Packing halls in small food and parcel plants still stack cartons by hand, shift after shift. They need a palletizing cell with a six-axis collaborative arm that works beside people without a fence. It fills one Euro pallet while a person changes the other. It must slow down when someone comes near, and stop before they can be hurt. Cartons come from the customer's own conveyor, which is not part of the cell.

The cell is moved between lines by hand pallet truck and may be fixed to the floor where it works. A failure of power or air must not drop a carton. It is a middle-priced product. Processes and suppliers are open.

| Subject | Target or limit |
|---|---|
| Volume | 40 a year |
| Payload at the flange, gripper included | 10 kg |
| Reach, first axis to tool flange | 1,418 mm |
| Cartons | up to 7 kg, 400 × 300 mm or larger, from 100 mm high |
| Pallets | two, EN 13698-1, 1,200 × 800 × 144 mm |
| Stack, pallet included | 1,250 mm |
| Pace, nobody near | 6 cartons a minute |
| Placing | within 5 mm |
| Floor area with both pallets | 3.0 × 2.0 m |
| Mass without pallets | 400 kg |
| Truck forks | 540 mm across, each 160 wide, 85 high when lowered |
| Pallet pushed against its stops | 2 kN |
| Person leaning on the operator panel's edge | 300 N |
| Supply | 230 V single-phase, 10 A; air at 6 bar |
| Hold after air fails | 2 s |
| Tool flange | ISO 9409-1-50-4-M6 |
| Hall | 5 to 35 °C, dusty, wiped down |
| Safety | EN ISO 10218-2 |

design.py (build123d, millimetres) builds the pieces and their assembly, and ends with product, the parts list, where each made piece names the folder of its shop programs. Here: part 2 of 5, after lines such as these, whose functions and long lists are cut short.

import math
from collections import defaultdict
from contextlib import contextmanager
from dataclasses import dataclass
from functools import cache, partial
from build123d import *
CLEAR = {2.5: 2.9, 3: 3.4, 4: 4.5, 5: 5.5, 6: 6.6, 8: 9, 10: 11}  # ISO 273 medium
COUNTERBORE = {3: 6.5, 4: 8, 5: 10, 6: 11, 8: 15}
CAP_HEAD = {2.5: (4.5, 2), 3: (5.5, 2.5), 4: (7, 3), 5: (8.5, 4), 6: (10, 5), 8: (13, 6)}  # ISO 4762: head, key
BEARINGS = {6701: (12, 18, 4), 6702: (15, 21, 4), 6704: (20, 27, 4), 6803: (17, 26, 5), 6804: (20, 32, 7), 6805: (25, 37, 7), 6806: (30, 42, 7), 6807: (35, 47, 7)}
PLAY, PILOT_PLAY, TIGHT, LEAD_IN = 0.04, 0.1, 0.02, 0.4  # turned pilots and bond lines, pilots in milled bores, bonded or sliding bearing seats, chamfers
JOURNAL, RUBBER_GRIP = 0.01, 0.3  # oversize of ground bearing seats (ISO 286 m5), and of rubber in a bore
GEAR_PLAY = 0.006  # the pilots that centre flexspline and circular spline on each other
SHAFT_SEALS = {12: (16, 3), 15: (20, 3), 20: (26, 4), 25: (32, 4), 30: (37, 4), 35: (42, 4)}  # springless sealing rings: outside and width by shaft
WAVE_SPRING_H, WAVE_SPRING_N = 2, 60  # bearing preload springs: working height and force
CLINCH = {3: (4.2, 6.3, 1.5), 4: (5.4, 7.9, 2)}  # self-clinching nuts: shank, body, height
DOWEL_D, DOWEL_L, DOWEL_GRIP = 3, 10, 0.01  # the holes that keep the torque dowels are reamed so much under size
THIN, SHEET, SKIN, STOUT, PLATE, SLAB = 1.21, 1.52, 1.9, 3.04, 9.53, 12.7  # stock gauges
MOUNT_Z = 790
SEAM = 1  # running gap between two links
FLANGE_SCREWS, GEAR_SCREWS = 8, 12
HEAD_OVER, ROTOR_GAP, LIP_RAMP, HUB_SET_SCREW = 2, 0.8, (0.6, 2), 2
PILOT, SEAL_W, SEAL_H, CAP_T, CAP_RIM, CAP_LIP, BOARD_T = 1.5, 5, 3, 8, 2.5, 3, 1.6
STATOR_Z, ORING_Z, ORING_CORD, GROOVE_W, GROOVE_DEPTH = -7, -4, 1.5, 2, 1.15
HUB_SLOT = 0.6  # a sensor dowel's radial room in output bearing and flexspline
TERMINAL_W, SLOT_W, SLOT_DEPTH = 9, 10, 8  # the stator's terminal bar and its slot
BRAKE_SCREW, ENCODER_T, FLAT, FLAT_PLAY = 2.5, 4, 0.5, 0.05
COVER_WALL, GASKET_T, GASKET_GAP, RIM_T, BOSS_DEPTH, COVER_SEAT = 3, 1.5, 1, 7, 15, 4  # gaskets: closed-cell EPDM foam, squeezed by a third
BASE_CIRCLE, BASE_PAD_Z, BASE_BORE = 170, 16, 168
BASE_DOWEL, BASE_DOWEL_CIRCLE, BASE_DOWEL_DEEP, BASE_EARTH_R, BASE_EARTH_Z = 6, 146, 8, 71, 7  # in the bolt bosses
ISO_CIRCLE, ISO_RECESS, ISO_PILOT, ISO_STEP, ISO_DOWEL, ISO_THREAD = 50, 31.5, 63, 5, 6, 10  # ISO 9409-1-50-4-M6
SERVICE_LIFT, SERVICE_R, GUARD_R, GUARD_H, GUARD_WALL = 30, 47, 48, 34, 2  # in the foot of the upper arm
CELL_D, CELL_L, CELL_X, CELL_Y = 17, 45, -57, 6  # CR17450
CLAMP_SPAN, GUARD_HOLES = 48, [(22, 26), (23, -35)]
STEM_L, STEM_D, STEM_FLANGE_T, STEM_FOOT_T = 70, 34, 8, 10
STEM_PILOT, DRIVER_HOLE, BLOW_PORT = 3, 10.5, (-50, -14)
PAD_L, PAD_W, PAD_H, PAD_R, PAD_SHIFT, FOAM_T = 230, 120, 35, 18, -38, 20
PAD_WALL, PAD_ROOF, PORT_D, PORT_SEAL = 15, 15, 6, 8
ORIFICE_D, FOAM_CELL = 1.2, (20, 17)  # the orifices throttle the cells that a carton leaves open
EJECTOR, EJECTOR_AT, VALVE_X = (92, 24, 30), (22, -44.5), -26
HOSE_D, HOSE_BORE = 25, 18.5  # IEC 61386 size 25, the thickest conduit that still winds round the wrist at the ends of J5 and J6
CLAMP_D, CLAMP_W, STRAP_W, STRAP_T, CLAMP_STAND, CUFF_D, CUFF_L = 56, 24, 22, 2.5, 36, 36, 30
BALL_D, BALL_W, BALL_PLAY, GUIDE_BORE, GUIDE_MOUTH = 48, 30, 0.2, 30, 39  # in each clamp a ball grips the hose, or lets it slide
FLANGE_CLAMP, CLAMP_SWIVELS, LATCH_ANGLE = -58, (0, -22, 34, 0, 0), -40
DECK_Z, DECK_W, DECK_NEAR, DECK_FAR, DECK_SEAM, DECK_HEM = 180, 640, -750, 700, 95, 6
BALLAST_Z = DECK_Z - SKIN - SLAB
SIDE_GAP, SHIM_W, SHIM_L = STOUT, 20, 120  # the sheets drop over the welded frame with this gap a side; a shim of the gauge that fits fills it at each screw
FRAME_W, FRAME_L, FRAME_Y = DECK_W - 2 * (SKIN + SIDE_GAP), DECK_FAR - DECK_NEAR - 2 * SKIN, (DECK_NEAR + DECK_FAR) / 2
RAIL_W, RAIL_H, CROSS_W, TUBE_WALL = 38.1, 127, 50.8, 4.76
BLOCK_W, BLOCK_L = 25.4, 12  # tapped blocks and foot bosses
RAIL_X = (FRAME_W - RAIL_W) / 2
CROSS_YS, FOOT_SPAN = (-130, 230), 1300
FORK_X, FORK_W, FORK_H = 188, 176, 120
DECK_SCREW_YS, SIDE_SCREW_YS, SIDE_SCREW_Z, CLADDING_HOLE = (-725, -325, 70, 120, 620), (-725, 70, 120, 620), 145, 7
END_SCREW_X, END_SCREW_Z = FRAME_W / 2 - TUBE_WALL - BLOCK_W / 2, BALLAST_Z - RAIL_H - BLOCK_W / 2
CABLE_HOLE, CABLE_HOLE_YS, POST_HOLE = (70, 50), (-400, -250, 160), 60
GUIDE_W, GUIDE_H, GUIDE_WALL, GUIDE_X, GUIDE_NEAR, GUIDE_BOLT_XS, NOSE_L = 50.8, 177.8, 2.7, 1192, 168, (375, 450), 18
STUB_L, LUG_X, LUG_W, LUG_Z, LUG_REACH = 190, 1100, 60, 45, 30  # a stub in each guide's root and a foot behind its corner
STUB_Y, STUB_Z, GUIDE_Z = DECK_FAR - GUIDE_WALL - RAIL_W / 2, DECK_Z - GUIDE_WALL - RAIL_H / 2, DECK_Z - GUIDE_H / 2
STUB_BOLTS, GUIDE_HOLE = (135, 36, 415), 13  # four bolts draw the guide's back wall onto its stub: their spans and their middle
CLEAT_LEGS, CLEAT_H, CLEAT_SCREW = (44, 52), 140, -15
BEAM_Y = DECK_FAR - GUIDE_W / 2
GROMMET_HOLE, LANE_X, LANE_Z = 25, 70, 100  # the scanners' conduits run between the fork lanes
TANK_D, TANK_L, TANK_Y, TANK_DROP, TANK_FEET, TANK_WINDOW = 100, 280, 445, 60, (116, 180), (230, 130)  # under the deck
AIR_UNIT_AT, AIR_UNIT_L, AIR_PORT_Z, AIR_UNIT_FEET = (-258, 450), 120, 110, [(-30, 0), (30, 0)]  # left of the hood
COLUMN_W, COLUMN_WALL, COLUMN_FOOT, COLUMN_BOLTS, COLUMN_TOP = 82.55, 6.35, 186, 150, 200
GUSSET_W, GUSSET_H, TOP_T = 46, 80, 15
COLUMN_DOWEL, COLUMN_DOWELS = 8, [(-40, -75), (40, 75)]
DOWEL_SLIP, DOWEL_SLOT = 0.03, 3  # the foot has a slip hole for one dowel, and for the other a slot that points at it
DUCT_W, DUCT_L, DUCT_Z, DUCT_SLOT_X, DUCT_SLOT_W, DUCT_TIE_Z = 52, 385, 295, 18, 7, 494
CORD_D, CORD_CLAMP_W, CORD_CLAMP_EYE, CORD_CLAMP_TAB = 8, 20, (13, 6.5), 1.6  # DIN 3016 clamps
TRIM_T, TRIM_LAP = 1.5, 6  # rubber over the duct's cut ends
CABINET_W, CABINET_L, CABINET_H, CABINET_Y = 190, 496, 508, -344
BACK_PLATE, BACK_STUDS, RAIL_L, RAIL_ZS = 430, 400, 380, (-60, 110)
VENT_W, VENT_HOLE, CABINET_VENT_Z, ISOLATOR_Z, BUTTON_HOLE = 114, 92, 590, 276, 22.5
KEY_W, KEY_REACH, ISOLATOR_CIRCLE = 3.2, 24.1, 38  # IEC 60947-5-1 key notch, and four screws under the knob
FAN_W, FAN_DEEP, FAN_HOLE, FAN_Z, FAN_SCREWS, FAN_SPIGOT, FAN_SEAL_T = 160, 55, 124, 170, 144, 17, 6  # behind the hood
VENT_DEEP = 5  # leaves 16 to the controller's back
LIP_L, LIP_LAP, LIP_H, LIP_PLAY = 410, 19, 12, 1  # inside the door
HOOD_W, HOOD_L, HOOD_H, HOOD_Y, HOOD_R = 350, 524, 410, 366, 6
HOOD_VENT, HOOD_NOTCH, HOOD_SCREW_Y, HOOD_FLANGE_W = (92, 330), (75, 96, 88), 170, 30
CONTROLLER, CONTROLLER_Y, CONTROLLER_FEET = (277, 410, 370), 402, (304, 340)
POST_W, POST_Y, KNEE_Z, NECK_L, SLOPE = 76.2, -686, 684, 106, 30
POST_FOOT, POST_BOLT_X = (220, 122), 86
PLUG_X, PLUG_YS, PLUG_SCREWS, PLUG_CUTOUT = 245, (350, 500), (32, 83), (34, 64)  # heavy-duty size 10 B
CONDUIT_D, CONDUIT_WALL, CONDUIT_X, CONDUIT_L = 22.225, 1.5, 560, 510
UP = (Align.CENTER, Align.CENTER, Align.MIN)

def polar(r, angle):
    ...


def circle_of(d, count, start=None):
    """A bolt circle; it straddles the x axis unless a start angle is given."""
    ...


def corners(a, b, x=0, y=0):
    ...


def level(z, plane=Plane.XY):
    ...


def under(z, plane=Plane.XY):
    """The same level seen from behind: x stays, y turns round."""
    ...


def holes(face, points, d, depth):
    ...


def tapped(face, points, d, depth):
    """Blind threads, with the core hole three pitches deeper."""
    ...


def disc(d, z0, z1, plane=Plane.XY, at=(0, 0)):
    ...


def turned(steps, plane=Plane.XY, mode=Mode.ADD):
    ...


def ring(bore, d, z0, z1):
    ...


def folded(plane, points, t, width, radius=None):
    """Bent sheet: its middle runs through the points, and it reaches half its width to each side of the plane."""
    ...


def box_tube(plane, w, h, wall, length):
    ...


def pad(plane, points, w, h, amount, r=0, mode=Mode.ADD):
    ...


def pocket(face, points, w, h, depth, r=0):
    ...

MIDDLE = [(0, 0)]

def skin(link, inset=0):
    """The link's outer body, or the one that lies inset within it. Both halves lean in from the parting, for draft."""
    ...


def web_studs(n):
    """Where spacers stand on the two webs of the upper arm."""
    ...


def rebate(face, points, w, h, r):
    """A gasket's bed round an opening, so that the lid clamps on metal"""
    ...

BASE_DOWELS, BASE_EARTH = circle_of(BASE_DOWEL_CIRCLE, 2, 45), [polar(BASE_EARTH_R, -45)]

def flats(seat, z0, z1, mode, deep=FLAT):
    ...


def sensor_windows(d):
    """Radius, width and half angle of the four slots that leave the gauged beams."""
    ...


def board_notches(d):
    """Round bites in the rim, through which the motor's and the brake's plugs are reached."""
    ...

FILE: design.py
def make_encoder_board(d):
    with BuildPart() as board:
        with BuildSketch():
            Circle(d.motor_d / 2 - 0.5)
            Circle(d.tube_d / 2 + 1, mode=Mode.SUBTRACT)
            for at, r in board_notches(d):
                with Locations(at):
                    Circle(r, mode=Mode.SUBTRACT)
        extrude(amount=BOARD_T)
        holes(level(BOARD_T), d.cap_holes, 3.2, BOARD_T)
    return board.part


def tie_slots(x, y):
    with BuildSketch() as slots:
        with Locations((x, y - 4.5), (x, y + 4.5)):
            SlotOverall(6, 2.5)
    return slots.sketch


def make_cable_bridge(d):
    x, y = d.cap_holes[1]
    with BuildPart() as bridge:
        with BuildSketch():
            with Locations((x, 0)):
                SlotCenterToCenter(2 * y, 8, rotation=90)
                RectangleRounded(11, 17, 2)
            add(tie_slots(x, 0), mode=Mode.SUBTRACT)
        extrude(amount=SHEET)
        holes(level(SHEET), d.cap_holes[:2], CLEAR[3], SHEET)
    return bridge.part


def make_stator(d):
    with BuildPart() as stator:
        turned([(d.rotor_d + 1, STATOR_Z - d.stator_l, 2), (d.stator_d - PLAY, STATOR_Z - d.stator_l, 1), (d.stator_d - PLAY, STATOR_Z, 0.5), (d.rotor_d + 1, STATOR_Z, 2)])
        with BuildSketch(level(STATOR_Z)):
            with PolarLocations(d.rotor_d / 2, 12, 15):
                Rectangle((d.stator_d - d.rotor_d) * 0.7, 1.5)
        extrude(amount=-d.stator_l, mode=Mode.SUBTRACT)
        pad(level(d.cap_z), [(0, d.terminal_r)], TERMINAL_W, TERMINAL_W, CAP_T + SLOT_DEPTH - 1)
        pad(level(d.cap_z), [(0, d.terminal_r)], 7.2, 7.2, 6, mode=Mode.SUBTRACT)
    return stator.part


def make_ring(bore, d, z0, z1):
    with BuildPart() as part:
        turned([(*corner, 0.3) for corner in ring(bore, d, z0, z1)])
    return part.part


def make_brake_body(d):
    with BuildPart() as brake:
        turned([(d.tail_d + 6, d.brake_z), (d.brake_d, d.brake_z, 0.5), (d.brake_d, d.cap_z), (d.tail_d + 6, d.cap_z), (d.tail_d + 6, d.cap_z - 1.5),
                (d.brake_d - 10, d.cap_z - 1.5), (d.brake_d - 10, d.cap_z - 4.5), (d.tail_d + 6, d.cap_z - 4.5)])
        reach = d.terminal_r + 4 - d.brake_d / 2 + 2
        pad(level(d.brake_z), [(0, -d.terminal_r - 4 + reach / 2)], 8, reach, 7)
        pad(level(d.brake_z), [(0, -d.terminal_r)], 6, 4.7, 4.5, mode=Mode.SUBTRACT)
        holes(level(d.cap_z), d.brake_holes, CLEAR[BRAKE_SCREW], d.brake_l)
        holes(level(d.brake_z + 3), d.brake_holes, 5, 3)
    return brake.part


def make_brake_disc(d):
    with BuildPart() as rotor:
        hub, z = d.tail_d + 5, d.cap_z
        turned([(d.tail_d, z - 9), (hub, z - 9), (hub, z - 4.3), (d.brake_d - 11, z - 4.3), (d.brake_d - 11, z - 1.7), (hub, z - 1.7), (hub, z - 0.5), (d.tail_d, z - 0.5)])
        flats(d.tail_d, z - 9, z - 0.5, Mode.ADD)
    return rotor.part


def make_wave_generator(d):
    """A rigid cam of 4 mm wall or more in its flexible bearing. Its press fit alone holds five times the motor's peak torque. Drawn round and in one"""
    back, front = d.flange_t + 2, d.case_z
    with BuildPart() as cam:
        turned([(*corner, 0.3) for corner in ring(d.head_d, d.flex_d - 2.2, back, front)])
        for z in (back, front - 0.5):  # the gap between the bearing's rings
            turned(ring(d.cam_d + 2, d.flex_d - 4.2, z, z + 0.5), mode=Mode.SUBTRACT)
        holes(level(front), MIDDLE, d.head_snap.rim + 1.5, front - d.head_snap.z)
        flats(d.head_d, back, d.head_snap.z, Mode.ADD)
    return cam.part


def make_snap_ring(s):
    with BuildPart() as clip:
        turned(ring(*sorted((s.floor, s.rim)), 0, s.section[0]))
        pad(Plane.XY, [(0, s.floor / 2)], 3 if s.side > 0 else 6, 8, s.section[0], mode=Mode.SUBTRACT)
    return clip.part


def make_wave_spring(d):
    """Four waves and a gap."""
    shaft, seat, _ = BEARINGS[d.front_bearing]
    bore, outside, t, press = SHAFT_SEALS[shaft][0] + 0.6, seat - 0.4, seat / 100, 0.1
    with BuildPart() as spring:
        for angle in range(25, 380, 5):
            z = WAVE_SPRING_H / 2 + polar((WAVE_SPRING_H - t) / 2 + press, 4 * angle)[0]
            with BuildSketch(Plane((*polar((bore + outside) / 4, angle), z), polar(1, angle), polar(1, angle + 90))):
                Rectangle((outside - bore) / 2, t)
        loft()
    return spring.part


def encoder_screw_face(d):
    return Plane((d.tail_d / 2 + 4, 0, d.brake_z - 1 - ENCODER_T / 2), (0, 1, 0), (1, 0, 0))


def make_encoder_ring(d):
    with BuildPart() as hub:
        turned([(*corner, 0.3) for corner in ring(d.tail_d - 1, d.tail_d + 8, d.brake_z - 1 - ENCODER_T, d.brake_z - 1)])
        holes(encoder_screw_face(d), MIDDLE, HUB_SET_SCREW, 5)
    return hub.part


def make_circular_spline(d):
    with BuildPart() as spline:
        turned([(d.flex_d + 0.2, d.flange_t), (d.gear_d, d.flange_t, 0.5), (d.gear_d, d.case_z, 0.3), (d.flex_d + 5, d.case_z, 0.4),
                (d.flex_d + 5, d.case_z - PILOT - 0.2), (d.flex_d + 0.2, d.case_z - PILOT - 0.2)])
        holes(level(d.case_z), d.gear_holes, CLEAR[d.gear_screw], d.spline_w)
    return spline.part


def boss_t(d):
    return d.hub_screw + 5


def dowel_slots(d, z, depth):
    """The pilots centre; the dowels bear only on the flanks of these radial slots."""
    with BuildSketch(level(z)) as slots:
        with PolarLocations(d.hub_circle / 2, 2, 180 / d.hub_places):
            SlotCenterToCenter(HUB_SLOT, d.hub_screw + TIGHT)
    extrude(slots.sketch, -depth, mode=Mode.SUBTRACT)


def make_flexspline(d):
    with BuildPart() as cup:
        z = d.roller_z
        turned([(d.flex_d - 2, d.flange_t + 1), (d.flex_d, d.flange_t + 1), (d.flex_d, d.case_z), (d.flex_d - 1, d.case_z + 1), (d.flex_d - 1, z - 1), (d.hub_d, z - 1), (d.hub_d, z),
                (d.tube_d + 4 - GEAR_PLAY, z), (d.tube_d + 4 - GEAR_PLAY, z + 2, 0.3), (d.tube_d + 1, z + 2), (d.tube_d + 1, z - boss_t(d)), (d.hub_d, z - boss_t(d)), (d.hub_d, z - 1.6), (d.flex_d - 2, z - 1.6)])
        holes(level(z), d.hub_holes, d.hub_screw, boss_t(d))
        dowel_slots(d, z, boss_t(d) - 1.5)  # blind, so that no dowel can wander into the gear
    return cup.part


def raceway(d, rim):
    """The V in which the crossed rollers run."""
    mid, half = d.roller_z + d.roller_w / 2, d.roller_d / math.sqrt(2)
    return [(rim, mid - half), (rim + 2 * half, mid), (rim, mid + half)]


def make_roller_outer(d):
    """Size 32: C 19 kN and C0 27 kN, which allow 400 N m of tilt in running and 1100 N m at rest."""
    with BuildPart() as race:
        turned([(d.race_d, d.roller_z + PILOT + 0.2), (d.flex_d + 5, d.roller_z + PILOT + 0.2), (d.flex_d + 5, d.roller_z, 0.4), (d.gear_d, d.roller_z, 0.3),
                (d.gear_d, d.sensor_z, 0.3), (d.race_d, d.sensor_z), *raceway(d, d.race_d)[::-1]])
        holes(level(d.sensor_z), d.gear_holes, CLEAR[d.gear_screw], d.roller_w)
        with BuildSketch(level(d.sensor_z)):
            with PolarLocations(d.gear_circle / 2, GEAR_SCREWS):
                SlotCenterPoint((3, 0), (0, 0), CAP_HEAD[d.gear_screw][0] + 0.6)
        extrude(amount=-d.gear_screw - 0.5, mode=Mode.SUBTRACT)
    return race.part


def make_roller_inner(d):
    with BuildPart() as race:
        rim = d.race_d - 0.1
        turned([(d.tube_d + 4, d.roller_z, 0.4), (rim, d.roller_z), *raceway(d, rim), (rim, d.sensor_z), (d.tube_d + 4, d.sensor_z, 0.4)])
        holes(level(d.sensor_z), d.hub_holes, CLEAR[d.hub_screw], d.roller_w)
        dowel_slots(d, d.sensor_z, d.roller_w)
    return race.part


def make_gauge_ring(d):
    """Foil with a bridge on each beam, and the amplifier that their lead leaves from."""
    r = sensor_windows(d)[0]
    with BuildPart() as gauges:
        turned(ring(2 * r - 3, 2 * r + 1, d.out_z, d.out_z + 0.5))
        pad(level(d.out_z), [(r - 0.5, 0)], 3, 6, d.gauge_plug_z + 2 - d.out_z)
        pocket(level(d.gauge_plug_z + 1.4), [(r - 1, 0)], 2, 5, 2.8)
    return gauges.part


def make_lip_seal(d):
    """Its lip faces the seam, so water presses it shut. A steel ring in the rim holds it in its bore, and is drawn in one with it"""
    with BuildPart() as seal:
        outside, front, back = d.flange_d + 2 * SEAL_H + RUBBER_GRIP, SEAM + 1, SEAM + 1 + SEAL_W
        turned([(d.flange_d + 2, back), (outside, back, 0.4), (outside, front), (outside - 2.4, front), (outside - 2.4, back - 1.2), (d.flange_d + 2.6, back - 1.2),
                (d.flange_d + 1.2, front + 0.6), (d.flange_d, front + 1.2), (d.flange_d, front + 1.6)])
    return seal.part


def make_shaft_seal(shaft):
    """Its lip faces the grease."""
    bore, w = SHAFT_SEALS[shaft]
    with BuildPart() as seal:
        outside = bore + RUBBER_GRIP
        turned([(shaft + 1.2, 0), (outside, 0, 0.3), (outside, w), (outside - 1.6, w), (outside - 1.6, 1), (shaft + 2, 1), (shaft + 1, w - 0.4), (shaft, w - 0.4), (shaft, w - 0.9)])
    return seal.part


def make_o_ring(bore):
    with BuildPart() as seal:
        Torus((bore + ORING_CORD) / 2, ORING_CORD / 2)
    return seal.part


# ================================================================ inside the foot of the upper arm (x points down the arm)
CLAMP_HOLES = [(CELL_X, CELL_Y + side * CLAMP_SPAN / 2) for side in (-1, 1)]
CELL_PLUG, SERVICE_TIE = (-2, 37), (-48, -29)


def make_service_plate():
    with BuildPart() as plate:
        with BuildSketch() as outline:
            Circle(SERVICE_R)
            Polygon((-10, 42), (-62, 35), (-76, 20), (-76, -20), (-58, -37), (-10, -42), align=None)
            with Locations(*web_studs(2)):
                Circle(5)
            fillet(outline.vertices(), 2)
            SlotCenterPoint((-6, -5), (0, 0), 44, mode=Mode.SUBTRACT)
            add(tie_slots(*SERVICE_TIE), mode=Mode.SUBTRACT)
        extrude(amount=SHEET)
        holes(level(SHEET), web_studs(2), CLEAR[3], SHEET)
        holes(level(SHEET), CLAMP_HOLES + GUARD_HOLES, CLINCH[3][0], SHEET)
    return plate.part


def guard_body(inset):
    with BuildPart() as dome:
        Cylinder(GUARD_R - inset, GUARD_H - inset, align=UP)
        fillet(dome.edges().sort_by(Axis.Z)[-1], 22 - inset)
        with BuildSketch() as keep:
            Polygon((60, -60), (60, 21 - inset), (-30 + inset, 21 - inset), (-30 + inset, -13 - inset), (-60, -13 - inset), (-60, -60), align=None)
            fillet(keep.vertices().sort_by_distance((-30, 21))[0], 12 - inset)
        extrude(amount=GUARD_H, mode=Mode.INTERSECT)
    return dome.part


def make_cable_guard():
    outside, inside = guard_body(0), guard_body(GUARD_WALL)
    with BuildPart() as guard:
        add(outside)
        add(inside, mode=Mode.SUBTRACT)
        pad(Plane.XY, [(-46, -27)], 26, 20, 15, mode=Mode.SUBTRACT)  # the wires leave here
        holes(level(5), web_studs(2), 8, 5)
        with Locations(*GUARD_HOLES):
            Cylinder(6, 2.5, align=UP)
        holes(level(GUARD_H), GUARD_HOLES, COUNTERBORE[3], GUARD_H - 2.5)
        holes(level(GUARD_H), GUARD_HOLES, CLEAR[3], GUARD_H)
    return guard.part


def make_cell_clamp():
    half, end, top, foot = CELL_D + 1.1, CELL_L / 2 + 1, CELL_D + GASKET_GAP + THIN / 2, THIN / 2
    with BuildPart() as clamp:
        folded(Plane.YZ, [(-CLAMP_SPAN / 2 - 4, foot), (-half, foot), (-half, top), (half, top), (half, foot), (CLAMP_SPAN / 2 + 4, foot)], THIN, 18)
        folded(Plane.XZ, [(end, top - 10), (end, top), (-end, top), (-end, top - 10)], THIN, 12)  # a tab stops each end of the cells
        holes(level(THIN), [(0, side * CLAMP_SPAN / 2) for side in (-1, 1)], CLEAR[3], THIN)
    return clamp.part


def make_cell():
    with BuildPart() as cell:
        Cylinder(CELL_D / 2, CELL_L, rotation=(0, 90, 0))
        fillet(cell.edges().filter_by(GeomType.CIRCLE), 0.8)
    return cell.part


def make_cell_connector():
    with BuildPart() as block:
        pad(Plane.XY, MIDDLE, 26, 14, 8, 1)
        pocket(level(8), [(x, 0) for x in (-8, 0, 8)], 6, 4.7, 4.5)
    return block.part


def make_block(w, h, t, r=1):
    with BuildPart() as block:
        pad(Plane.XY, MIDDLE, w, h, t, r)
    return block.part


# ================================================================ gripper and hose clamps (z = 0 on the tool flange)
PAD_TOP, PAD_BOTTOM = -STEM_L, -STEM_L - PAD_H + STOUT
PAD_SCREWS = corners(PAD_L - 74, PAD_W - 12, PAD_SHIFT)
VACUUM_ROOM, PORT_AT = (PAD_L - 2 * PAD_WALL, PAD_W - 2 * PAD_WALL, 10), (EJECTOR_AT[0], -41)
SUCTION_HOLES = [(PAD_SHIFT + 26 * (i - 3.5), 24 * (j - 1.5)) for i in range(8) for j in range(4)]
STEM_SCREWS, STEM_DOWEL = circle_of(ISO_CIRCLE, 4, 0), [polar(ISO_CIRCLE / 2, 20)]
EJECTOR_SCREWS = [(EJECTOR_AT[0] + side * 36, EJECTOR_AT[1]) for side in (-1, 1)]
EXHAUST = Plane((EJECTOR_AT[0] - EJECTOR[0] / 2, EJECTOR_AT[1], PAD_TOP + 17), (0, 1, 0), (-1, 0, 0))
VALVE_FACE, VALVE_SCREWS = Plane((VALVE_X, -PAD_W / 2, PAD_TOP - 16), (1, 0, 0), (0, -1, 0)), [(-11, 0), (11, 0)]


def stem_outline():
    pilot = ISO_RECESS - PILOT_PLAY  # for the 31.5 recess of ISO 9409-1, with room for the place of the dowel beside it
    return [(20, -STEM_L - STEM_PILOT), (pilot, -STEM_L - STEM_PILOT, LEAD_IN), (pilot, -STEM_L), (ISO_PILOT, -STEM_L, 0.5),
            (ISO_PILOT, 0, 0.5), (pilot, 0), (pilot, STEM_PILOT, LEAD_IN), (20, STEM_PILOT)]


def make_gripper_stem():
    with BuildPart() as stem:
        turned(stem_outline())
        turned(ring(STEM_D, ISO_PILOT, STEM_FOOT_T - STEM_L, -STEM_FLANGE_T), mode=Mode.SUBTRACT)
        holes(Plane.XY, circle_of(ISO_CIRCLE, 4), CLEAR[6], STEM_FLANGE_T)
        holes(Plane.XY, [(-ISO_CIRCLE / 2, 0)], ISO_DOWEL, STEM_FLANGE_T)
        for points, size in ((STEM_SCREWS, 5), (STEM_DOWEL, DOWEL_D), (circle_of(ISO_CIRCLE, 4), DRIVER_HOLE)):  # the last pass the flange's screws and their driver
            holes(level(STEM_FOOT_T - STEM_L), points, size, STEM_FOOT_T)
    return stem.part


def make_gripper_body():
    with BuildPart() as body:
        pad(level(PAD_BOTTOM), [(PAD_SHIFT, 0)], PAD_L, PAD_W, PAD_TOP - PAD_BOTTOM, PAD_R)
        pocket(under(PAD_BOTTOM), [(PAD_SHIFT, 0)], *VACUUM_ROOM[:2], PAD_TOP - PAD_BOTTOM - PAD_ROOF, VACUUM_ROOM[2])
        rebate(under(PAD_BOTTOM), [(PAD_SHIFT, 0)], *VACUUM_ROOM)
        holes(level(PAD_TOP), STEM_SCREWS, CLEAR[5], PAD_ROOF)
        holes(level(PAD_TOP), MIDDLE, ISO_RECESS, STEM_PILOT + 0.5)
        holes(level(PAD_TOP), STEM_DOWEL, DOWEL_D, 6)
        holes(level(PAD_TOP), [BLOW_PORT], 5, PAD_ROOF)
        tapped(level(PAD_TOP), EJECTOR_SCREWS, 4, 8)
        holes(level(PAD_TOP), [PORT_AT], PORT_D, PAD_ROOF)
        holes(level(PAD_TOP), [PORT_AT], PORT_SEAL + 2 * ORING_CORD, GROOVE_DEPTH)
        tapped(under(PAD_BOTTOM), PAD_SCREWS, 4, 10)
        tapped(VALVE_FACE, VALVE_SCREWS, 3, 6)
    return body.part


def make_suction_plate():
    with BuildPart() as plate:
        pad(Plane.XY, [(PAD_SHIFT, 0)], PAD_L, PAD_W, STOUT, PAD_R)
        holes(level(STOUT), SUCTION_HOLES, ORIFICE_D, STOUT)
        with Locations(under(0)), Locations(*PAD_SCREWS):
            CounterSinkHole(CLEAR[4] / 2, 4.5, STOUT, 90)
    return plate.part


def make_foam_pad():
    with BuildPart() as foam:
        pad(Plane.XY, [(PAD_SHIFT, 0)], PAD_L - 10, PAD_W - 10, FOAM_T, PAD_R - 5)
        pocket(level(FOAM_T), SUCTION_HOLES, *FOAM_CELL, FOAM_T, 4)
        holes(level(FOAM_T), PAD_SCREWS, 10, FOAM_T)  # the plate comes off with its foam
    return foam.part


def make_ejector():
    with BuildPart() as ejector:
        pad(level(PAD_TOP), [EJECTOR_AT], *EJECTOR, 3)
        top = level(PAD_TOP + EJECTOR[2])
        holes(top, EJECTOR_SCREWS, CLEAR[4], EJECTOR[2])
        holes(top, EJECTOR_SCREWS, COUNTERBORE[4], 6)
        holes(under(PAD_TOP), [(PORT_AT[0], -PORT_AT[1])], PORT_D, 16)
        holes(EXHAUST, MIDDLE, 16, 5)
    return ejector.part


def make_silencer():
    with BuildPart() as silencer:
        turned([(0, -4), (16, -4), (16, 0), (19, 0), (19, 6), (24, 6, 1), (24, 92, 4), (10, 92), (10, 10), (0, 10)])
    return silencer.part


def make_valve():
    with BuildPart() as valve:
        pad(Plane.XY, [(0, 15)], 36, 68, 20, 2)
        holes(level(20), VALVE_SCREWS, CLEAR[3], 20)
        holes(level(20), VALVE_SCREWS, COUNTERBORE[3], 5)
    return valve.part


def make_strap(link, y):
    with BuildPart() as strap:
        add(skin(link, -STRAP_T))
        with Locations((150, y)):
            Box(600, STRAP_W, 300, mode=Mode.INTERSECT)
        add(skin(link, -0.05), mode=Mode.SUBTRACT)
    return strap.part


def clamp_seat(link, x, y, angle):
    """Where a hose clamp sits on a strap: x away from the link, z along it."""
    way = Vector(polar(1, angle)[0], 0, polar(1, angle)[1])
    point, normal = max(skin(link, -STRAP_T).faces_intersected_by_axis(Axis((x, y, 0), way)), key=lambda f: f.center().dot(way)).find_intersection_points(Axis((x, y, 0), way))[0]
    return Plane(link.frame.location * Plane(point, normal, Vector(0, 1, 0) - normal * normal.Y).location)


def make_hose_clamp():
    with BuildPart() as clamp:
        with BuildSketch() as outline:
            Polygon((0, -27), (6, -27), (13, -19), (CLAMP_STAND, -19), (CLAMP_STAND, 19), (13, 19), (6, 27), (0, 27), align=None)
            with Locations((CLAMP_STAND, 0)):
                Circle(CLAMP_D / 2)
                Rectangle(14, CLAMP_D + 12)
            fillet(outline.vertices(), 1.5)
        extrude(amount=CLAMP_W / 2, both=True)
        with Locations((CLAMP_STAND, 0)):
            Sphere((BALL_D + BALL_PLAY) / 2, mode=Mode.SUBTRACT)
        for z in (-6, 3):
            pad(level(z), [(CLAMP_STAND, side * (CLAMP_D / 2 + 5.5)) for side in (-1, 1)], 16, 10, 3, mode=Mode.SUBTRACT)  # hinge and latch
    return clamp.part


def make_clamp_latch():
    with BuildPart() as latch:
        pad(Plane((CLAMP_STAND, 0, 0), (0, 0, 1), polar(1, LATCH_ANGLE)), MIDDLE, 12, 10, CLAMP_D / 2 + 8, 2)
        holes(level(CLAMP_W / 2), [(CLAMP_STAND, 0)], CLAMP_D, CLAMP_W)
    return latch.part


def make_hose_ball():
    with BuildPart() as ball:
        Sphere(BALL_D / 2)
        turned(ring(HOSE_D, 2 * BALL_D, -BALL_W / 2, BALL_W / 2), mode=Mode.INTERSECT)
    return ball.part


def make_guide_ball():
    with BuildPart() as ball:
        Sphere(BALL_D / 2)
        with BuildSketch(Plane.XZ):
            with BuildLine():
                flare = ThreePointArc((GUIDE_MOUTH / 2, -CLAMP_W / 2), (GUIDE_BORE / 2, 0), (GUIDE_MOUTH / 2, CLAMP_W / 2))
                Polyline(flare @ 1, (BALL_D, CLAMP_W / 2), (BALL_D, -CLAMP_W / 2), flare @ 0)
            make_face()
        revolve(mode=Mode.INTERSECT)
    return ball.part


def make_hose_cuff():
    with BuildPart() as cuff:
        turned([(HOSE_D, 0), (CUFF_D, 0), (CUFF_D, CUFF_L / 2), (HOSE_D + 3, CUFF_L), (HOSE_D, CUFF_L)])
    return cuff.part


# ================================================================ deck and pallet guides (x, y from the column's axis)
DECK_SCREWS = [(side * RAIL_X, y) for y in DECK_SCREW_YS for side in (-1, 1)]
POST_BOLTS = [(side * POST_BOLT_X, POST_Y) for side in (-1, 1)]
GUIDE_BOLTS = [(side * x, STUB_Y) for side in (1, -1) for x in GUIDE_BOLT_XS]
CABINET_SCREWS = corners(110, 420, 15, CABINET_Y)
HOOD_SCREWS = corners(HOOD_W + HOOD_FLANGE_W, 2 * HOOD_SCREW_Y, 0, HOOD_Y)
CONTROLLER_SCREWS = corners(*CONTROLLER_FEET, 0, CONTROLLER_Y)
PLUG_HOLES = [at for y in PLUG_YS for at in corners(*PLUG_SCREWS, PLUG_X, y)]
FRAME_EARTH = (40, -185)

CORD_SCREWS = {"deck": (RAIL_X, DECK_FAR - CORD_CLAMP_W / 2), "cabinet": (50, -310)}
TANK_SCREWS, AIR_UNIT_SCREWS = corners(*TANK_FEET, 0, TANK_Y), [(AIR_UNIT_AT[0] + x, AIR_UNIT_AT[1] + y) for x, y in AIR_UNIT_FEET]
AIR_WAYS = [(AIR_UNIT_AT[0], AIR_UNIT_AT[1] + side * (AIR_UNIT_L / 2 + 55)) for side in (-1, 1)]
CONDUIT_WAYS = [(-LANE_X, LANE_Z), (LANE_X, LANE_Z)]
DECK_THREADS = {4: PLUG_HOLES, 5: [*DECK_SCREWS, FRAME_EARTH, *AIR_UNIT_SCREWS, CORD_SCREWS["deck"]], 6: CABINET_SCREWS + HOOD_SCREWS + CONTROLLER_SCREWS,
                10: corners(COLUMN_BOLTS, COLUMN_BOLTS) + POST_BOLTS}
NEAR_SHEET, FAR_SHEET = (DECK_NEAR, DECK_SEAM - 0.3), (DECK_SEAM + 0.3, DECK_FAR)
CROSS_L, CROSS_Z = FRAME_W - 2 * RAIL_W, BALLAST_Z - CROSS_W / 2
END_SCREWS = [(k * END_SCREW_X, z) for k in (-1, 0, 1) for z in (CROSS_Z, END_SCREW_Z)]


def cable_ways(face, depth):
    pocket(face, [(0, y) for y in CABLE_HOLE_YS], *CABLE_HOLE, depth, 12)
    holes(face, [(0, POST_Y)], POST_HOLE, depth)
    holes(face, AIR_WAYS, GROMMET_HOLE, depth)
    pocket(face, [(PLUG_X, y) for y in PLUG_YS], *PLUG_CUTOUT, depth, 7)


def make_ballast_plate():
    with BuildPart() as plate:
        pad(Plane.XY, [(0, FRAME_Y)], FRAME_W - 4, FRAME_L, SLAB)
        cable_ways(level(SLAB), SLAB)
        pocket(level(SLAB), [(0, TANK_Y)], *TANK_WINDOW, SLAB, 20)
        for d, points in [*DECK_THREADS.items(), (5, [CORD_SCREWS["cabinet"]]), (6, TANK_SCREWS), (COLUMN_DOWEL, COLUMN_DOWELS)]:
            holes(level(SLAB), points, d, SLAB)
    return plate.part


def make_guide_stub():
    """It is 7 narrower than the guide's bore, whose seam lies on the free side"""
    with BuildPart() as stub:
        box_tube(Plane.YZ, RAIL_W, RAIL_H, TUBE_WALL, STUB_L)
        holes(level(RAIL_H / 2), [(x - FRAME_W / 2, 0) for x in GUIDE_BOLT_XS], 10, TUBE_WALL)
        holes(level(RAIL_W / 2, Plane.XZ), [(x - FRAME_W / 2, z) for x, z in corners(*STUB_BOLTS, GUIDE_Z - STUB_Z)], 10, RAIL_W)
    return stub.part


def make_side_rail():
    with BuildPart() as rail:
        box_tube(level(-FRAME_L / 2, Plane.XZ), RAIL_W, RAIL_H, TUBE_WALL, FRAME_L)
        holes(level(RAIL_W / 2, Plane.YZ), [(y - FRAME_Y, SIDE_SCREW_Z - BALLAST_Z + RAIL_H / 2) for y in SIDE_SCREW_YS], 5, RAIL_W)
        holes(level(RAIL_H / 2), [(0, y - FRAME_Y) for y in (*DECK_SCREW_YS, CORD_SCREWS["deck"][1])], CLADDING_HOLE, TUBE_WALL)  # the plate's tap runs out into these
        holes(under(-RAIL_H / 2), [(0, side * FOOT_SPAN / 2) for side in (-1, 1)], CLEAR[10], TUBE_WALL)
    return rail.part


def make_cross_tube():
    with BuildPart() as tube:
        box_tube(level(-CROSS_L / 2, Plane.YZ), CROSS_W, CROSS_W, TUBE_WALL, CROSS_L)
        holes(level(CROSS_W / 2, Plane.XZ), MIDDLE, 5, TUBE_WALL)
    return tube.part


def make_end_strap():
    """Hangs from a cross tube, and backs the end sheet between the fork openings"""
    length = CROSS_Z - CROSS_W / 2 - END_SCREW_Z + BLOCK_W / 2
    with BuildPart() as strap:
        pad(Plane.XY, [(0, (length - BLOCK_W) / 2)], BLOCK_W, length, TUBE_WALL)
        holes(level(TUBE_WALL), MIDDLE, CLADDING_HOLE, TUBE_WALL)
    return strap.part


def make_deck_shim():
    with BuildPart() as shim:
        pad(Plane.XY, [(0, (SHIM_W - SHIM_L) / 2)], SHIM_W, SHIM_L, SIDE_GAP, 4)
        holes(level(SIDE_GAP), MIDDLE, CLADDING_HOLE, SIDE_GAP)
    return shim.part


def make_deck_sheet(y0, y1):
    x, z = (DECK_W - SKIN) / 2, DECK_Z - SKIN / 2
    with BuildPart() as sheet:
        folded(level(-(y0 + y1) / 2, Plane.XZ), [(-x, DECK_HEM), (-x, z), (x, z), (x, DECK_HEM)], SKIN, y1 - y0)
        top = level(DECK_Z)
        pocket(top, [(side * (DECK_W / 2 - 2 * SKIN + 10), BEAM_Y) for side in (-1, 1)], 20, GUIDE_W + 1, DECK_Z)
        cable_ways(top, SKIN)
        for d, points in DECK_THREADS.items():
            holes(top, points, CLEAR[d], SKIN)
        holes(top, DECK_SCREWS, CLADDING_HOLE, SKIN)
        holes(top, COLUMN_DOWELS, CLEAR[COLUMN_DOWEL], SKIN)
        holes(level(DECK_W / 2, Plane.YZ), [(y, SIDE_SCREW_Z) for y in SIDE_SCREW_YS], CLADDING_HOLE, DECK_W)
    return sheet.part


def make_deck_end(ways=()):
    top = DECK_Z - SKIN - 0.2
    with BuildPart() as sheet:
        pad(Plane.XY, [(0, (top + DECK_HEM) / 2)], DECK_W - 2 * SKIN - 2, top - DECK_HEM, SKIN, 3)
        pocket(level(SKIN), [(side * FORK_X, 0) for side in (-1, 1)], FORK_W, 2 * FORK_H, SKIN, 4)
        holes(level(SKIN), END_SCREWS, CLADDING_HOLE, SKIN)
        if ways:
            holes(level(SKIN), ways, GROMMET_HOLE, SKIN)
    return sheet.part


def make_levelling_foot(tail=0):
    with BuildPart() as foot:
        turned([(0, 0), (36, 0, 1), (36, 6), (16, 10), (10, 10), (10, 65, 0.6), (0, 65)])
        hexagon(10, 14, 5)
        if tail:
            pad(Plane.XY, [(0, tail / 2 + 7)], 30, tail + 16, 4, 8)
            holes(level(4), [(0, tail)], CLEAR[10], 4)
    return foot.part


def make_guide_lug():
    t = TUBE_WALL
    with BuildPart() as lug:
        folded(Plane.YZ, [(t / 2, 10), (t / 2, LUG_Z - t / 2), (LUG_REACH + 15, LUG_Z - t / 2)], t, LUG_W, 6)
        holes(level(LUG_Z), [(0, LUG_REACH)], CLEAR[10], t)
    return lug.part


def make_air_tank():
    with BuildPart() as tank:
        Cylinder(TANK_D / 2, TANK_L, rotation=(90, 0, 0))
        fillet(tank.edges().filter_by(GeomType.CIRCLE), 22)
        Cylinder(11, TANK_L + 16, rotation=(90, 0, 0))
        feet = [(0, side * TANK_FEET[1] / 2) for side in (-1, 1)]
        pad(Plane.XY, feet, 60, 3, TANK_DROP)
        pad(level(TANK_DROP), feet, TANK_FEET[0] + 18, 25, -3, 3)
        holes(level(TANK_DROP), corners(*TANK_FEET), CLEAR[6], 3)
    return tank.part


def make_air_unit():
    """Along y: shut-off valve, filter with regulator, pressure switch with non-return valve"""
    with BuildPart() as unit:
        pad(Plane.XY, MIDDLE, 76, 70, 3, 4)
        pad(Plane.XY, [(18.5, 0)], 3, 70, AIR_PORT_Z)
        pad(level(AIR_PORT_Z - 20), MIDDLE, 40, AIR_UNIT_L, 40, 4)
        for y, d, z0, z1 in ((-40, 28, 20, 40), (0, 34, -85, -20), (0, 30, 20, 65), (40, 26, 20, 50)):
            add(disc(d, z0, z1, level(AIR_PORT_Z), (0, y)))
        holes(level(3), AIR_UNIT_FEET, CLEAR[5], 3)
    return unit.part


def guide_tube(length):
    """Runs along -x from the mitred corner."""
    box_tube(level(-length, Plane.YZ), GUIDE_W, GUIDE_H, GUIDE_WALL, length + GUIDE_W)
    split(bisect_by=Plane((0, 0, 0), z_dir=(-1, 1, 0)))


CORNER_X = GUIDE_X - GUIDE_W / 2
BEAM_L, GUIDE_ARM_L = CORNER_X - DECK_W / 2, BEAM_Y - GUIDE_NEAR
NOSE_SCREW_IN, NOSE_SCREW_Z, NOSE_PLUG, NOSE_GAP = 16, 60, 30, 0.3
CLEAT_SCREWS = [(CLEAT_SCREW, side * NOSE_SCREW_Z) for side in (-1, 1)]


def make_guide_beam():
    with BuildPart() as beam:
        guide_tube(BEAM_L)
        holes(level(GUIDE_H / 2), [(x - CORNER_X, STUB_Y - BEAM_Y) for x in GUIDE_BOLT_XS], GUIDE_HOLE, GUIDE_H)
        holes(level(GUIDE_WALL - GUIDE_W / 2, Plane.XZ), [(x - CORNER_X, z) for x, z in corners(*STUB_BOLTS)], GUIDE_HOLE, GUIDE_WALL)
    return beam.part


def make_guide_arm():
    x = NOSE_SCREW_IN - GUIDE_ARM_L
    with BuildPart() as arm:
        guide_tube(GUIDE_ARM_L)
        holes(level(GUIDE_H / 2), [(x, 0)], 4, GUIDE_H)
        holes(level(GUIDE_W / 2, Plane.XZ), [(x, k * NOSE_SCREW_Z) for k in (-1, 0, 1)], 4, GUIDE_W)
        holes(level(GUIDE_WALL - GUIDE_W / 2, Plane.XZ), CLEAT_SCREWS, CLEAR[4], GUIDE_WALL)
    return arm.part


def make_corner_cleat():
    """Lines the mitre up from inside and backs its weld"""
    wall = GUIDE_W / 2 - GUIDE_WALL
    mid = wall - STOUT / 2
    with BuildPart() as cleat:
        folded(Plane.XY, [(mid, wall - CLEAT_LEGS[0]), (mid, mid), (wall - CLEAT_LEGS[1], mid)], STOUT, CLEAT_H, 4)
        holes(level(STOUT - wall, Plane.XZ), CLEAT_SCREWS, 4, STOUT)
    return cleat.part


def make_conduit_tube():
    with BuildPart() as tube:
        turned(ring(CONDUIT_D - 2 * CONDUIT_WALL, CONDUIT_D, 0, CONDUIT_L))
    return tube.part


def make_guide_nose():
    w, h, x = GUIDE_W - 2 * GUIDE_WALL - 0.8, GUIDE_H - 2 * GUIDE_WALL - 0.8, NOSE_SCREW_IN + NOSE_GAP
    with BuildPart() as nose:
        pad(Plane.YZ, MIDDLE, GUIDE_W, GUIDE_H, -NOSE_L, 7)
        chamfer(nose.faces().sort_by(Axis.X)[0].edges(), 6)
        pad(Plane.YZ, MIDDLE, w, h, NOSE_PLUG, 6)
        chamfer(nose.faces().sort_by(Axis.X)[-1].edges(), 1)
        for face in (level(h / 2), under(-h / 2)):
            holes(face, [(x, 0)], 2.7, 14)
        holes(level(w / 2, Plane.XZ), [(x, k * NOSE_SCREW_Z) for k in (-1, 0, 1)], 2.7, w)
    return nose.part


# ================================================================ column
COLUMN_L = MOUNT_Z - DECK_Z - SLAB - TOP_T
HOSE_LUG, LUG_H = Plane((-52, -76, MOUNT_Z - TOP_T), polar(1, 110), (0, 0, -1)), 12
DUCT_SCREWS, DUCT_SLOTS = (30, DUCT_L - 30), range(42, DUCT_L, 50)


def make_column():
    with BuildPart() as tube:
        box_tube(Plane.XY, COLUMN_W, COLUMN_W, COLUMN_WALL, COLUMN_L)
        holes(level(COLUMN_W / 2, Plane.YZ), [(0, DUCT_Z - DECK_Z - SLAB + z) for z in DUCT_SCREWS], 5, COLUMN_WALL)
    return tube.part


def dowel_slot():
    """The centres of its two ends."""
    first, second = map(Vector, COLUMN_DOWELS)
    return [second + (second - first).normalized() * (side * DOWEL_SLOT / 2) for side in (-1, 1)]


def column_foot_blank():
    with BuildPart() as blank:
        pad(Plane.XY, MIDDLE, COLUMN_FOOT, COLUMN_FOOT, SLAB, 4)
        holes(level(SLAB), MIDDLE, 30, SLAB)  # vents the weldment
    return blank.part


def make_column_foot():
    """Drilled, reamed and slotted after welding."""
    blank = column_foot_blank()
    with BuildPart() as plate:
        add(blank)
        holes(level(SLAB), corners(COLUMN_BOLTS, COLUMN_BOLTS), CLEAR[10], SLAB)
        holes(level(SLAB), COLUMN_DOWELS[:1], COLUMN_DOWEL + DOWEL_SLIP, SLAB)
        with BuildSketch():
            SlotCenterPoint(COLUMN_DOWELS[1], dowel_slot()[0], COLUMN_DOWEL + DOWEL_SLIP)
        extrude(amount=SLAB, mode=Mode.SUBTRACT)
    return plate.part


def make_column_top(t=TOP_T):
    """Faced, tapped and reamed after welding."""
    with BuildPart() as plate:
        pad(Plane.XY, MIDDLE, COLUMN_TOP, COLUMN_TOP, t, 62)
        holes(level(t), circle_of(BASE_CIRCLE, 4), 8, t)
        holes(level(t), BASE_DOWELS, BASE_DOWEL, t)
    return plate.part


def make_gusset():
    with BuildPart() as gusset:
        with BuildSketch():
            Polygon((8, 0), (GUSSET_W, 0), (GUSSET_W, 5), (4, GUSSET_H), (0, GUSSET_H), (0, 8), align=None)
        extrude(amount=COLUMN_WALL / 2, both=True)
    return gusset.part


def make_hose_lug():
    with BuildPart() as lug:
        pad(level(-STOUT / 2, Plane.XZ), [(0, LUG_H / 2)], 24, LUG_H, STOUT, 1.5)
        pocket(level(STOUT / 2, Plane.XZ), [(0, LUG_H - 6)], 10, 4, STOUT, 1.5)
    return lug.part


def make_duct():
    with BuildPart() as duct:
        folded(level(DUCT_L / 2), [(DUCT_W, -DUCT_W / 2), (0.5, -DUCT_W / 2), (0.5, DUCT_W / 2), (DUCT_W, DUCT_W / 2)], 1, DUCT_L)
        pocket(level(DUCT_W, Plane.XZ), [(DUCT_SLOT_X, z) for z in DUCT_SLOTS], DUCT_SLOT_W, 30, 2 * DUCT_W, 3)
        holes(level(1, Plane.YZ), [(0, z) for z in DUCT_SCREWS], CLEAR[5], 1)
    return duct.part


def make_duct_lid():
    half = DUCT_W / 2 + 1
    with BuildPart() as lid:
        folded(level(DUCT_L / 2), [(DUCT_W - 10, -half), (DUCT_W + 1.5, -half), (DUCT_W + 1.5, half), (DUCT_W - 10, half)], 1, DUCT_L)
    return lid.part


def make_duct_trim():
    """Grips the ends of both walls and of the lid, and is open toward the column"""
    with BuildPart() as trim:
        pad(level(-TRIM_LAP), MIDDLE, 2 * (DUCT_W + 2 + TRIM_T), DUCT_W + 3 + 2 * TRIM_T, TRIM_LAP + 2, 3)
        pocket(level(2), MIDDLE, 2 * (DUCT_W + 1 - TRIM_T), DUCT_W - 1 - 2 * TRIM_T, TRIM_LAP + 2, 3)
        fillet(trim.edges().group_by(Axis.Z)[-1], TRIM_T)
        with BuildSketch():
            Rectangle(2 * DUCT_W + 3.8, DUCT_W + 0.8)
            with Locations((DUCT_W - 4.3, 0)):
                Rectangle(12.4, DUCT_W + 2.8)
            Rectangle(2 * DUCT_W + 2.2, DUCT_W - 0.8, mode=Mode.SUBTRACT)
        extrude(amount=-TRIM_LAP, mode=Mode.SUBTRACT)
        split(bisect_by=level(4, Plane.YZ))
    return trim.part


def make_duct_tie():
    """Runs through a slot of each wall and round the lid."""
    back, front = DUCT_SLOT_X + DUCT_SLOT_W / 2, DUCT_W + 2
    with BuildPart() as tie:
        pad(Plane.XY, [((back + front) / 2, 0)], front - back + 2.4, DUCT_W + 5.4, 4.8, 2)
        pad(level(-1), [(back + 3, -DUCT_W / 2 - 4.5)], 7, 6, 6.8, 1)
        pocket(level(4.8), [((back + front) / 2, 0)], front - back, DUCT_W + 3, 4.8, 0.8)
    return tie.part


def make_cord_clamp():
    """A steel band with a rubber lining. Its screw draws the two ends together, and the lining is drawn as it is then squeezed"""
    y, r = CORD_CLAMP_EYE
    with BuildPart() as clamp:
        pad(Plane.XY, [(0, y / 4)], CORD_CLAMP_W, 1.5 * y, CORD_CLAMP_TAB)
        add(disc(2 * r - 0.2, -CORD_CLAMP_W / 2, CORD_CLAMP_W / 2, Plane.YZ, CORD_CLAMP_EYE))
        holes(level(CORD_CLAMP_W / 2, Plane.YZ), [CORD_CLAMP_EYE], CORD_D, CORD_CLAMP_W)
        holes(level(CORD_CLAMP_TAB), MIDDLE, CLEAR[5], CORD_CLAMP_TAB)
    return clamp.part


# ================================================================ cabinet (its back wall lies on z = 0) and hood
CABINET = Plane((-CABINET_W / 2, CABINET_Y, DECK_Z + CABINET_H / 2), (0, 1, 0), (1, 0, 0))
CABINET_DEEP = CABINET_W - SKIN
ISOLATOR, ISOLATOR_SCREWS = Plane((0, CABINET_Y - CABINET_L / 2, ISOLATOR_Z), (1, 0, 0), (0, -1, 0)), circle_of(ISOLATOR_CIRCLE, 4)
DOOR_SCREWS = corners(CABINET_L - 2 * SHEET - BLOCK_W, CABINET_H - 2 * SHEET - BLOCK_W)
DOOR_LIPS = [Plane(Rot(0, 0, 90 * k) * Pos(across / 2 - SHEET - LIP_PLAY - THIN / 2)) for k, across in enumerate((CABINET_L, CABINET_H) * 2)]
RAIL_SCREWS = [(side * (RAIL_L / 2 - 10), z) for z in RAIL_ZS for side in (-1, 1)]
EARTH_SCREW, DOOR_STUD = (-115, -150), (170, -150)
SCANNER_NETS = {name: tuple(f"{name.upper()}_{net}" for net in ("1", "2", "WARN", "SET_A", "SET_B")) for name in ("near", "right", "left")}
ROBOT_SAFETY = ("STO1", "STO2", "HALT1", "HALT2", "SLOW1", "SLOW2", "SIDE1", "SIDE2", "TEACH1", "TEACH2")
FIELD = {  # the cables that leave the terminal strip, in its order; like supplies are bridged in it
    "stop": ("TEST1", "STOP1", "TEST2", "STOP2"), "lamp": ("RED", "AMBER", "0V", "GREEN"), "panel": ("+24V", "0V"),
    **{f"{name} scanner": ("+24V", "0V", *nets) for name, nets in SCANNER_NETS.items()}, "safety": (*ROBOT_SAFETY, "0V"),
    "conveyor": ("+24V", "READY", "0V", "RUN", "SAFE1", "SAFE2", "RESET"), "air switch": ("+24V", "AIR"), "valve": ("IDLE", "BLOW", "0V"), "vacuum switch": ("+24V", "VACUUM", "0V")}
SERVICE_NETS = {"mode": ("PULSE1", "MODE1", "PULSE2", "MODE2"), "grip": ("PULSE1", "ENABLE1", "PULSE2", "ENABLE2"), "release": ("PULSE1", "RELEASE")}  # straight to the controller
STRIP = [(cable, net) for cable, nets in FIELD.items() for net in nets]


@dataclass(frozen=True)
class Unit:
    """Switchgear on a rail, with the nets of its terminals."""
    rail: int
    x: int
    w: int
    h: int
    deep: int
    pitch: float
    what: str
    nets: tuple


SWITCHGEAR = {
    "Breaker": Unit(0, -145, 36, 86, 68, 18, "circuit breaker 2-pole C10 230 V", ("L2", "N2")),
    "Mains strip": Unit(0, -70, 24, 50, 42, 5, "spring terminal strip 230 V, 4 ways, two of them earthed on the rail", ("PE", "PE", "L2", "N2")),
    "Terminal strip": Unit(0, 45, 203, 50, 42, 3.5, f"spring terminal strip with bridges, {len(STRIP)} ways", tuple(net for _, net in STRIP)),
    "Earth block": Unit(0, 155, 14, 50, 42, 6, "pair of spring earth terminals that bite on the rail", ("PE", "PE")),
    "Power supply": Unit(1, -125, 54, 110, 110, 7.5, "power supply 230 V to 24 V 72 W, limited to 3 A", ("L2", "N2", "PE", "+24V", "0V")),
    "Safety relay": Unit(1, -12, 125, 100, 112, 3.5, "programmable two-channel safety controller 24 V with delayed outputs and monitored reset",
                         ("+24V", "0V", *FIELD["stop"], "RESET", *sum(SCANNER_NETS.values(), ()), *ROBOT_SAFETY, "SAFE1", "SAFE2")),
    "IO module": Unit(1, 105, 72, 100, 70, 5, "EtherNet/IP input and output module 24 V, two ports", ("+24V", "0V", "RED", "AMBER", "GREEN", "READY", "RUN", "AIR", "IDLE", "BLOW", "VACUUM"))}
RJ45, NETWORK_PORTS, PANEL_PORTS = (11.9, 6.9, 13), [(-15, 0), (15, 0)], [(-80, 30), (-110, 30)]
CONTROLLER_PORTS = {  # plug, place on the front, and the socket's width, height and depth
    "motors": ("Mini-Fit 2x12", (66, 56), (51.8, 9.8, 9)), "signals": ("Micro-Fit 2x9", (110, 56), (28.1, 7.1, 6)), "mains": ("C13", (-70, 130), (25.2, 17.2, 17)),
    "safety": ("Micro-Fit 2x6", (-20, 130), (19.1, 7.1, 6)), "network": ("RJ45", (10, 150), RJ45), "service": ("Micro-Fit 2x5", (-42, 175), (16.1, 7.1, 6))}
INTAKE, FAN_PORT = Plane((0, CONTROLLER[1] / 2, FAN_Z), (-1, 0, 0), (0, 1, 0)), (-30, -42)  # on the controller's back


def make_cabinet():
    a, b, mid = (CABINET_L - SHEET) / 2, (CABINET_H - SHEET) / 2, SHEET / 2
    with BuildPart() as tray:
        for plane, half, wide in ((Plane.XZ, a, CABINET_H), (Plane.YZ, b, CABINET_L)):
            folded(plane, [(-half, CABINET_DEEP), (-half, mid), (half, mid), (half, CABINET_DEEP)], SHEET, wide - 4 * SHEET)
        rim, low = level(CABINET_DEEP), 3 * SHEET - CABINET_DEEP
        pad(rim, [(-a, 0), (a, 0)], SHEET, CABINET_H - 2 * SHEET - 0.4, low)
        pad(rim, [(0, -b), (0, b)], CABINET_L - 2 * SHEET - 0.4, SHEET, low)
        end = Plane((-CABINET_L / 2, -CABINET.origin.Z, CABINET_W / 2), (0, 0, 1), (-1, 0, 0))
        pocket(end, [(0, CABINET_VENT_Z)], VENT_HOLE, VENT_HOLE, SHEET, 1)
        switch = Plane(CABINET.location.inverse() * ISOLATOR.location)
        holes(switch, MIDDLE, BUTTON_HOLE, SHEET)
        pocket(switch, [(0, KEY_REACH - BUTTON_HOLE / 2 - 2)], KEY_W, 4, SHEET)
        holes(switch, ISOLATOR_SCREWS, 4, SHEET)
        floor = Plane(CABINET.location.inverse() * level(DECK_Z + SHEET).location)
        holes(floor, CABINET_SCREWS, CLEAR[6], SHEET)
        holes(floor, [FRAME_EARTH], CLEAR[5], SHEET)
        pocket(floor, [(0, y) for y in CABLE_HOLE_YS[:2]], *CABLE_HOLE, SHEET, 12)
    return tray.part


def make_tapped_block(d):
    with BuildPart() as block:
        pad(Plane.XY, MIDDLE, BLOCK_W, BLOCK_W, BLOCK_L)
        holes(level(BLOCK_L), MIDDLE, d, BLOCK_L)
    return block.part


def make_door():
    with BuildPart() as door:
        pad(Plane.XY, MIDDLE, CABINET_L, CABINET_H, SKIN, 2)
        holes(level(SKIN), DOOR_SCREWS, CLEAR[5], SKIN)
        holes(level(SKIN), [DOOR_STUD], 4, SKIN)
    return door.part


def make_door_lip():
    """Stiffens an edge of the door and laps the seam from inside"""
    with BuildPart() as lip:
        folded(Plane.XZ, [(-LIP_LAP, -THIN / 2), (0, -THIN / 2), (0, -LIP_H)], THIN, LIP_L)
    return lip.part


def make_door_cup():
    with BuildPart() as cup:
        pad(Plane.XY, MIDDLE, 22, 22, 3, 2)
        pocket(level(3), MIDDLE, 18, 18, 2, 1)
        holes(level(1), MIDDLE, CLEAR[5], 1)
    return cup.part


def make_back_plate():
    with BuildPart() as plate:
        pad(Plane.XY, MIDDLE, BACK_PLATE, BACK_PLATE, SKIN, 4)
        holes(level(SKIN), corners(BACK_STUDS, BACK_STUDS), CLEAR[5], SKIN)
        holes(level(SKIN), [*RAIL_SCREWS, EARTH_SCREW], CLINCH[4][0], SKIN)
    return plate.part


def make_din_rail():  # EN 60715, 35 x 7.5
    with BuildPart() as rail:
        folded(Plane.YZ, [(-17.5, 7), (-13, 7), (-13, 0.5), (13, 0.5), (13, 7), (17.5, 7)], 1, RAIL_L, 0.5)
        holes(level(1), [(x, 0) for x, _ in RAIL_SCREWS[:2]], CLEAR[4], 1)
    return rail.part


def make_switchgear(u):
    with BuildPart() as unit:
        pad(level(4), MIDDLE, u.w, u.h, u.deep - 16, 1)
        pad(level(u.deep - 12), MIDDLE, u.w, u.h - 36, 12, 1)
        pocket(level(7.5), MIDDLE, u.w, 35, 1)
        pocket(level(6.5), MIDDLE, u.w, 34, 3)
        with BuildSketch(level(u.deep - 12)):
            with GridLocations(u.pitch, u.h - 18, len(u.nets), 2):
                Rectangle(min(3.5, u.pitch - 0.7), 4)
        extrude(amount=-8, mode=Mode.SUBTRACT)
        if "ports" in u.what:
            pocket(level(u.deep), NETWORK_PORTS, *RJ45)
    return unit.part


def make_deck_grommet():
    w, h = CABLE_HOLE
    with BuildPart() as grommet:
        pad(Plane.XY, MIDDLE, w + 8, h + 8, 2, 16)
        pad(Plane.XY, MIDDLE, w + 2 * RUBBER_GRIP, h + 2 * RUBBER_GRIP, -17, 12)
        pocket(level(2), MIDDLE, w - 3, h - 3, 19, 10.5)
    return grommet.part


def make_tie_mount():
    with BuildPart() as mount:
        pad(Plane.XY, MIDDLE, 19, 19, 1.5, 2)
        pad(Plane.XY, MIDDLE, 10, 7, 5, 1)
        pocket(level(3.5), MIDDLE, 5.5, 7, 2)
    return mount.part


def make_vent():
    with BuildPart() as vent:
        pad(Plane.XY, MIDDLE, VENT_W, VENT_W, 7, 4)
        chamfer(vent.faces().sort_by(Axis.Z)[-1].edges(), 2)
        pocket(level(7), [(0, 9 * k) for k in range(-4, 5)], VENT_HOLE - 4, 4.5, 7)
        pad(Plane.XY, MIDDLE, VENT_HOLE - 0.6, VENT_HOLE - 0.6, -VENT_DEEP, 2)
        pad(level(-SHEET - 0.2), MIDDLE, VENT_HOLE + 1.5, 20, -2)
        pocket(Plane.XY, MIDDLE, VENT_HOLE - 3, VENT_HOLE - 3, VENT_DEEP)
    return vent.part


def make_isolator_plate():
    with BuildPart() as plate:
        pad(Plane.XY, MIDDLE, 66, 66, 8, 5)
        turned([(0, -14), (21.8, -14, 0.5), (21.8, 8), (60, 8), (58, 30), (53, 30), (53, 18), (0, 18)])
        for angle in (30, 150, 270):  # padlock slots in the shroud
            pocket(Plane((*polar(31, angle), 23), (0, 0, 1), polar(1, angle)), MIDDLE, 8, 12, 7, 3)
        pad(Plane.XY, [(0, KEY_REACH - BUTTON_HOLE / 2 - 2.3)], KEY_W - 0.3, 4, 0.1 - SHEET)  # key
        holes(level(18), ISOLATOR_SCREWS, 4, 18)
        holes(level(18), ISOLATOR_SCREWS, 8, 15)
    return plate.part


def make_isolator_knob():
    with BuildPart() as knob:
        turned([(0, 18), (52, 18), (50, 34), (44, 34), (44, 24), (0, 24)])
        pad(level(24), MIDDLE, 10, 46, 14, 3)
    return knob.part


def make_contact_block(w, deep, pilots=()):
    with BuildPart() as block:
        pad(Plane.XY, MIDDLE, w, w, -deep, 4)
        holes(Plane.XY, MIDDLE, 22, 15)
        if pilots:
            holes(Plane.XY, pilots, 2.8, 12)
    return block.part


def make_stop_button():
    with BuildPart() as button:
        turned([(0, -13), (22, -13, 0.5), (22, 0), (30, 0), (30, 12, 1), (24, 12), (24, 20), (40, 22), (40, 32, 3), (0, 34)])
    return button.part


def make_hood_wall(far=False):
    x, y, h = (HOOD_W - SHEET) / 2, (HOOD_L - SHEET) / 2, HOOD_H - SHEET
    with BuildPart() as wall:
        folded(level(h / 2), [(SHEET - HOOD_W / 2, -y), (x, -y), (x, HOOD_L / 2)], SHEET, h, HOOD_R)
        end = level(HOOD_L / 2, Plane.XZ)
        pocket(end, [HOOD_VENT], VENT_HOLE, VENT_HOLE, SHEET, 1)
        if far:
            pocket(end, [(0, FAN_Z)], FAN_HOLE, FAN_HOLE, SHEET, 3)
            holes(end, corners(FAN_SCREWS, FAN_SCREWS, 0, FAN_Z), CLINCH[4][0], SHEET)
        else:
            pocket(end, [(HOOD_NOTCH[0], 0)], HOOD_NOTCH[1], 2 * HOOD_NOTCH[2], SHEET, 6)
    return wall.part


def make_filter_fan():
    """Blows hall air through its spigot straight into the controller. 200 W warm 60 m3/h by 10 K, and that air leaves by the hood's two vents and its notch"""
    with BuildPart() as fan:
        pad(Plane.XY, MIDDLE, FAN_W, FAN_W, 4, 6)
        pad(Plane.XY, MIDDLE, FAN_HOLE + 8, FAN_HOLE + 8, FAN_DEEP, 8)
        pocket(level(FAN_DEEP), [(0, 9 * k) for k in range(-6, 7)], FAN_HOLE - 8, 6, 6)
        pad(Plane.XY, MIDDLE, FAN_HOLE - 1, FAN_HOLE - 1, -FAN_SPIGOT, 4)
        pocket(Plane.XY, MIDDLE, FAN_HOLE - 15, FAN_HOLE - 15, FAN_SPIGOT, 4)
        for bore in range(40, 100, 16):  # finger guard
            turned(ring(bore, bore + 12, 0, 3), mode=Mode.SUBTRACT)
        holes(level(4), corners(FAN_SCREWS, FAN_SCREWS), CLEAR[4], 4)
    return fan.part


def make_fan_seal():
    with BuildPart() as seal:
        pad(Plane.XY, MIDDLE, FAN_HOLE - 1, FAN_HOLE - 1, FAN_SEAL_T, 4)
        pocket(level(FAN_SEAL_T), MIDDLE, FAN_HOLE - 15, FAN_HOLE - 15, FAN_SEAL_T, 4)
    return seal.part


def make_hood_lid():
    with BuildPart() as lid:
        with BuildSketch() as outline:
            Rectangle(HOOD_W, HOOD_L)
            fillet([v for v in outline.vertices() if v.X * v.Y < 0], HOOD_R + SHEET)
        extrude(amount=SHEET)
    return lid.part


def make_hood_flange():
    with BuildPart() as flange:
        with BuildSketch() as outline:
            Rectangle(HOOD_FLANGE_W, HOOD_L - 2 * (HOOD_R + SHEET), align=(Align.MIN, Align.CENTER))
            fillet(outline.vertices().group_by(Axis.X)[-1], 20)
        extrude(amount=SKIN)
        holes(level(SKIN), [(HOOD_FLANGE_W / 2, side * HOOD_SCREW_Y) for side in (-1, 1)], CLEAR[6], SKIN)
    return flange.part
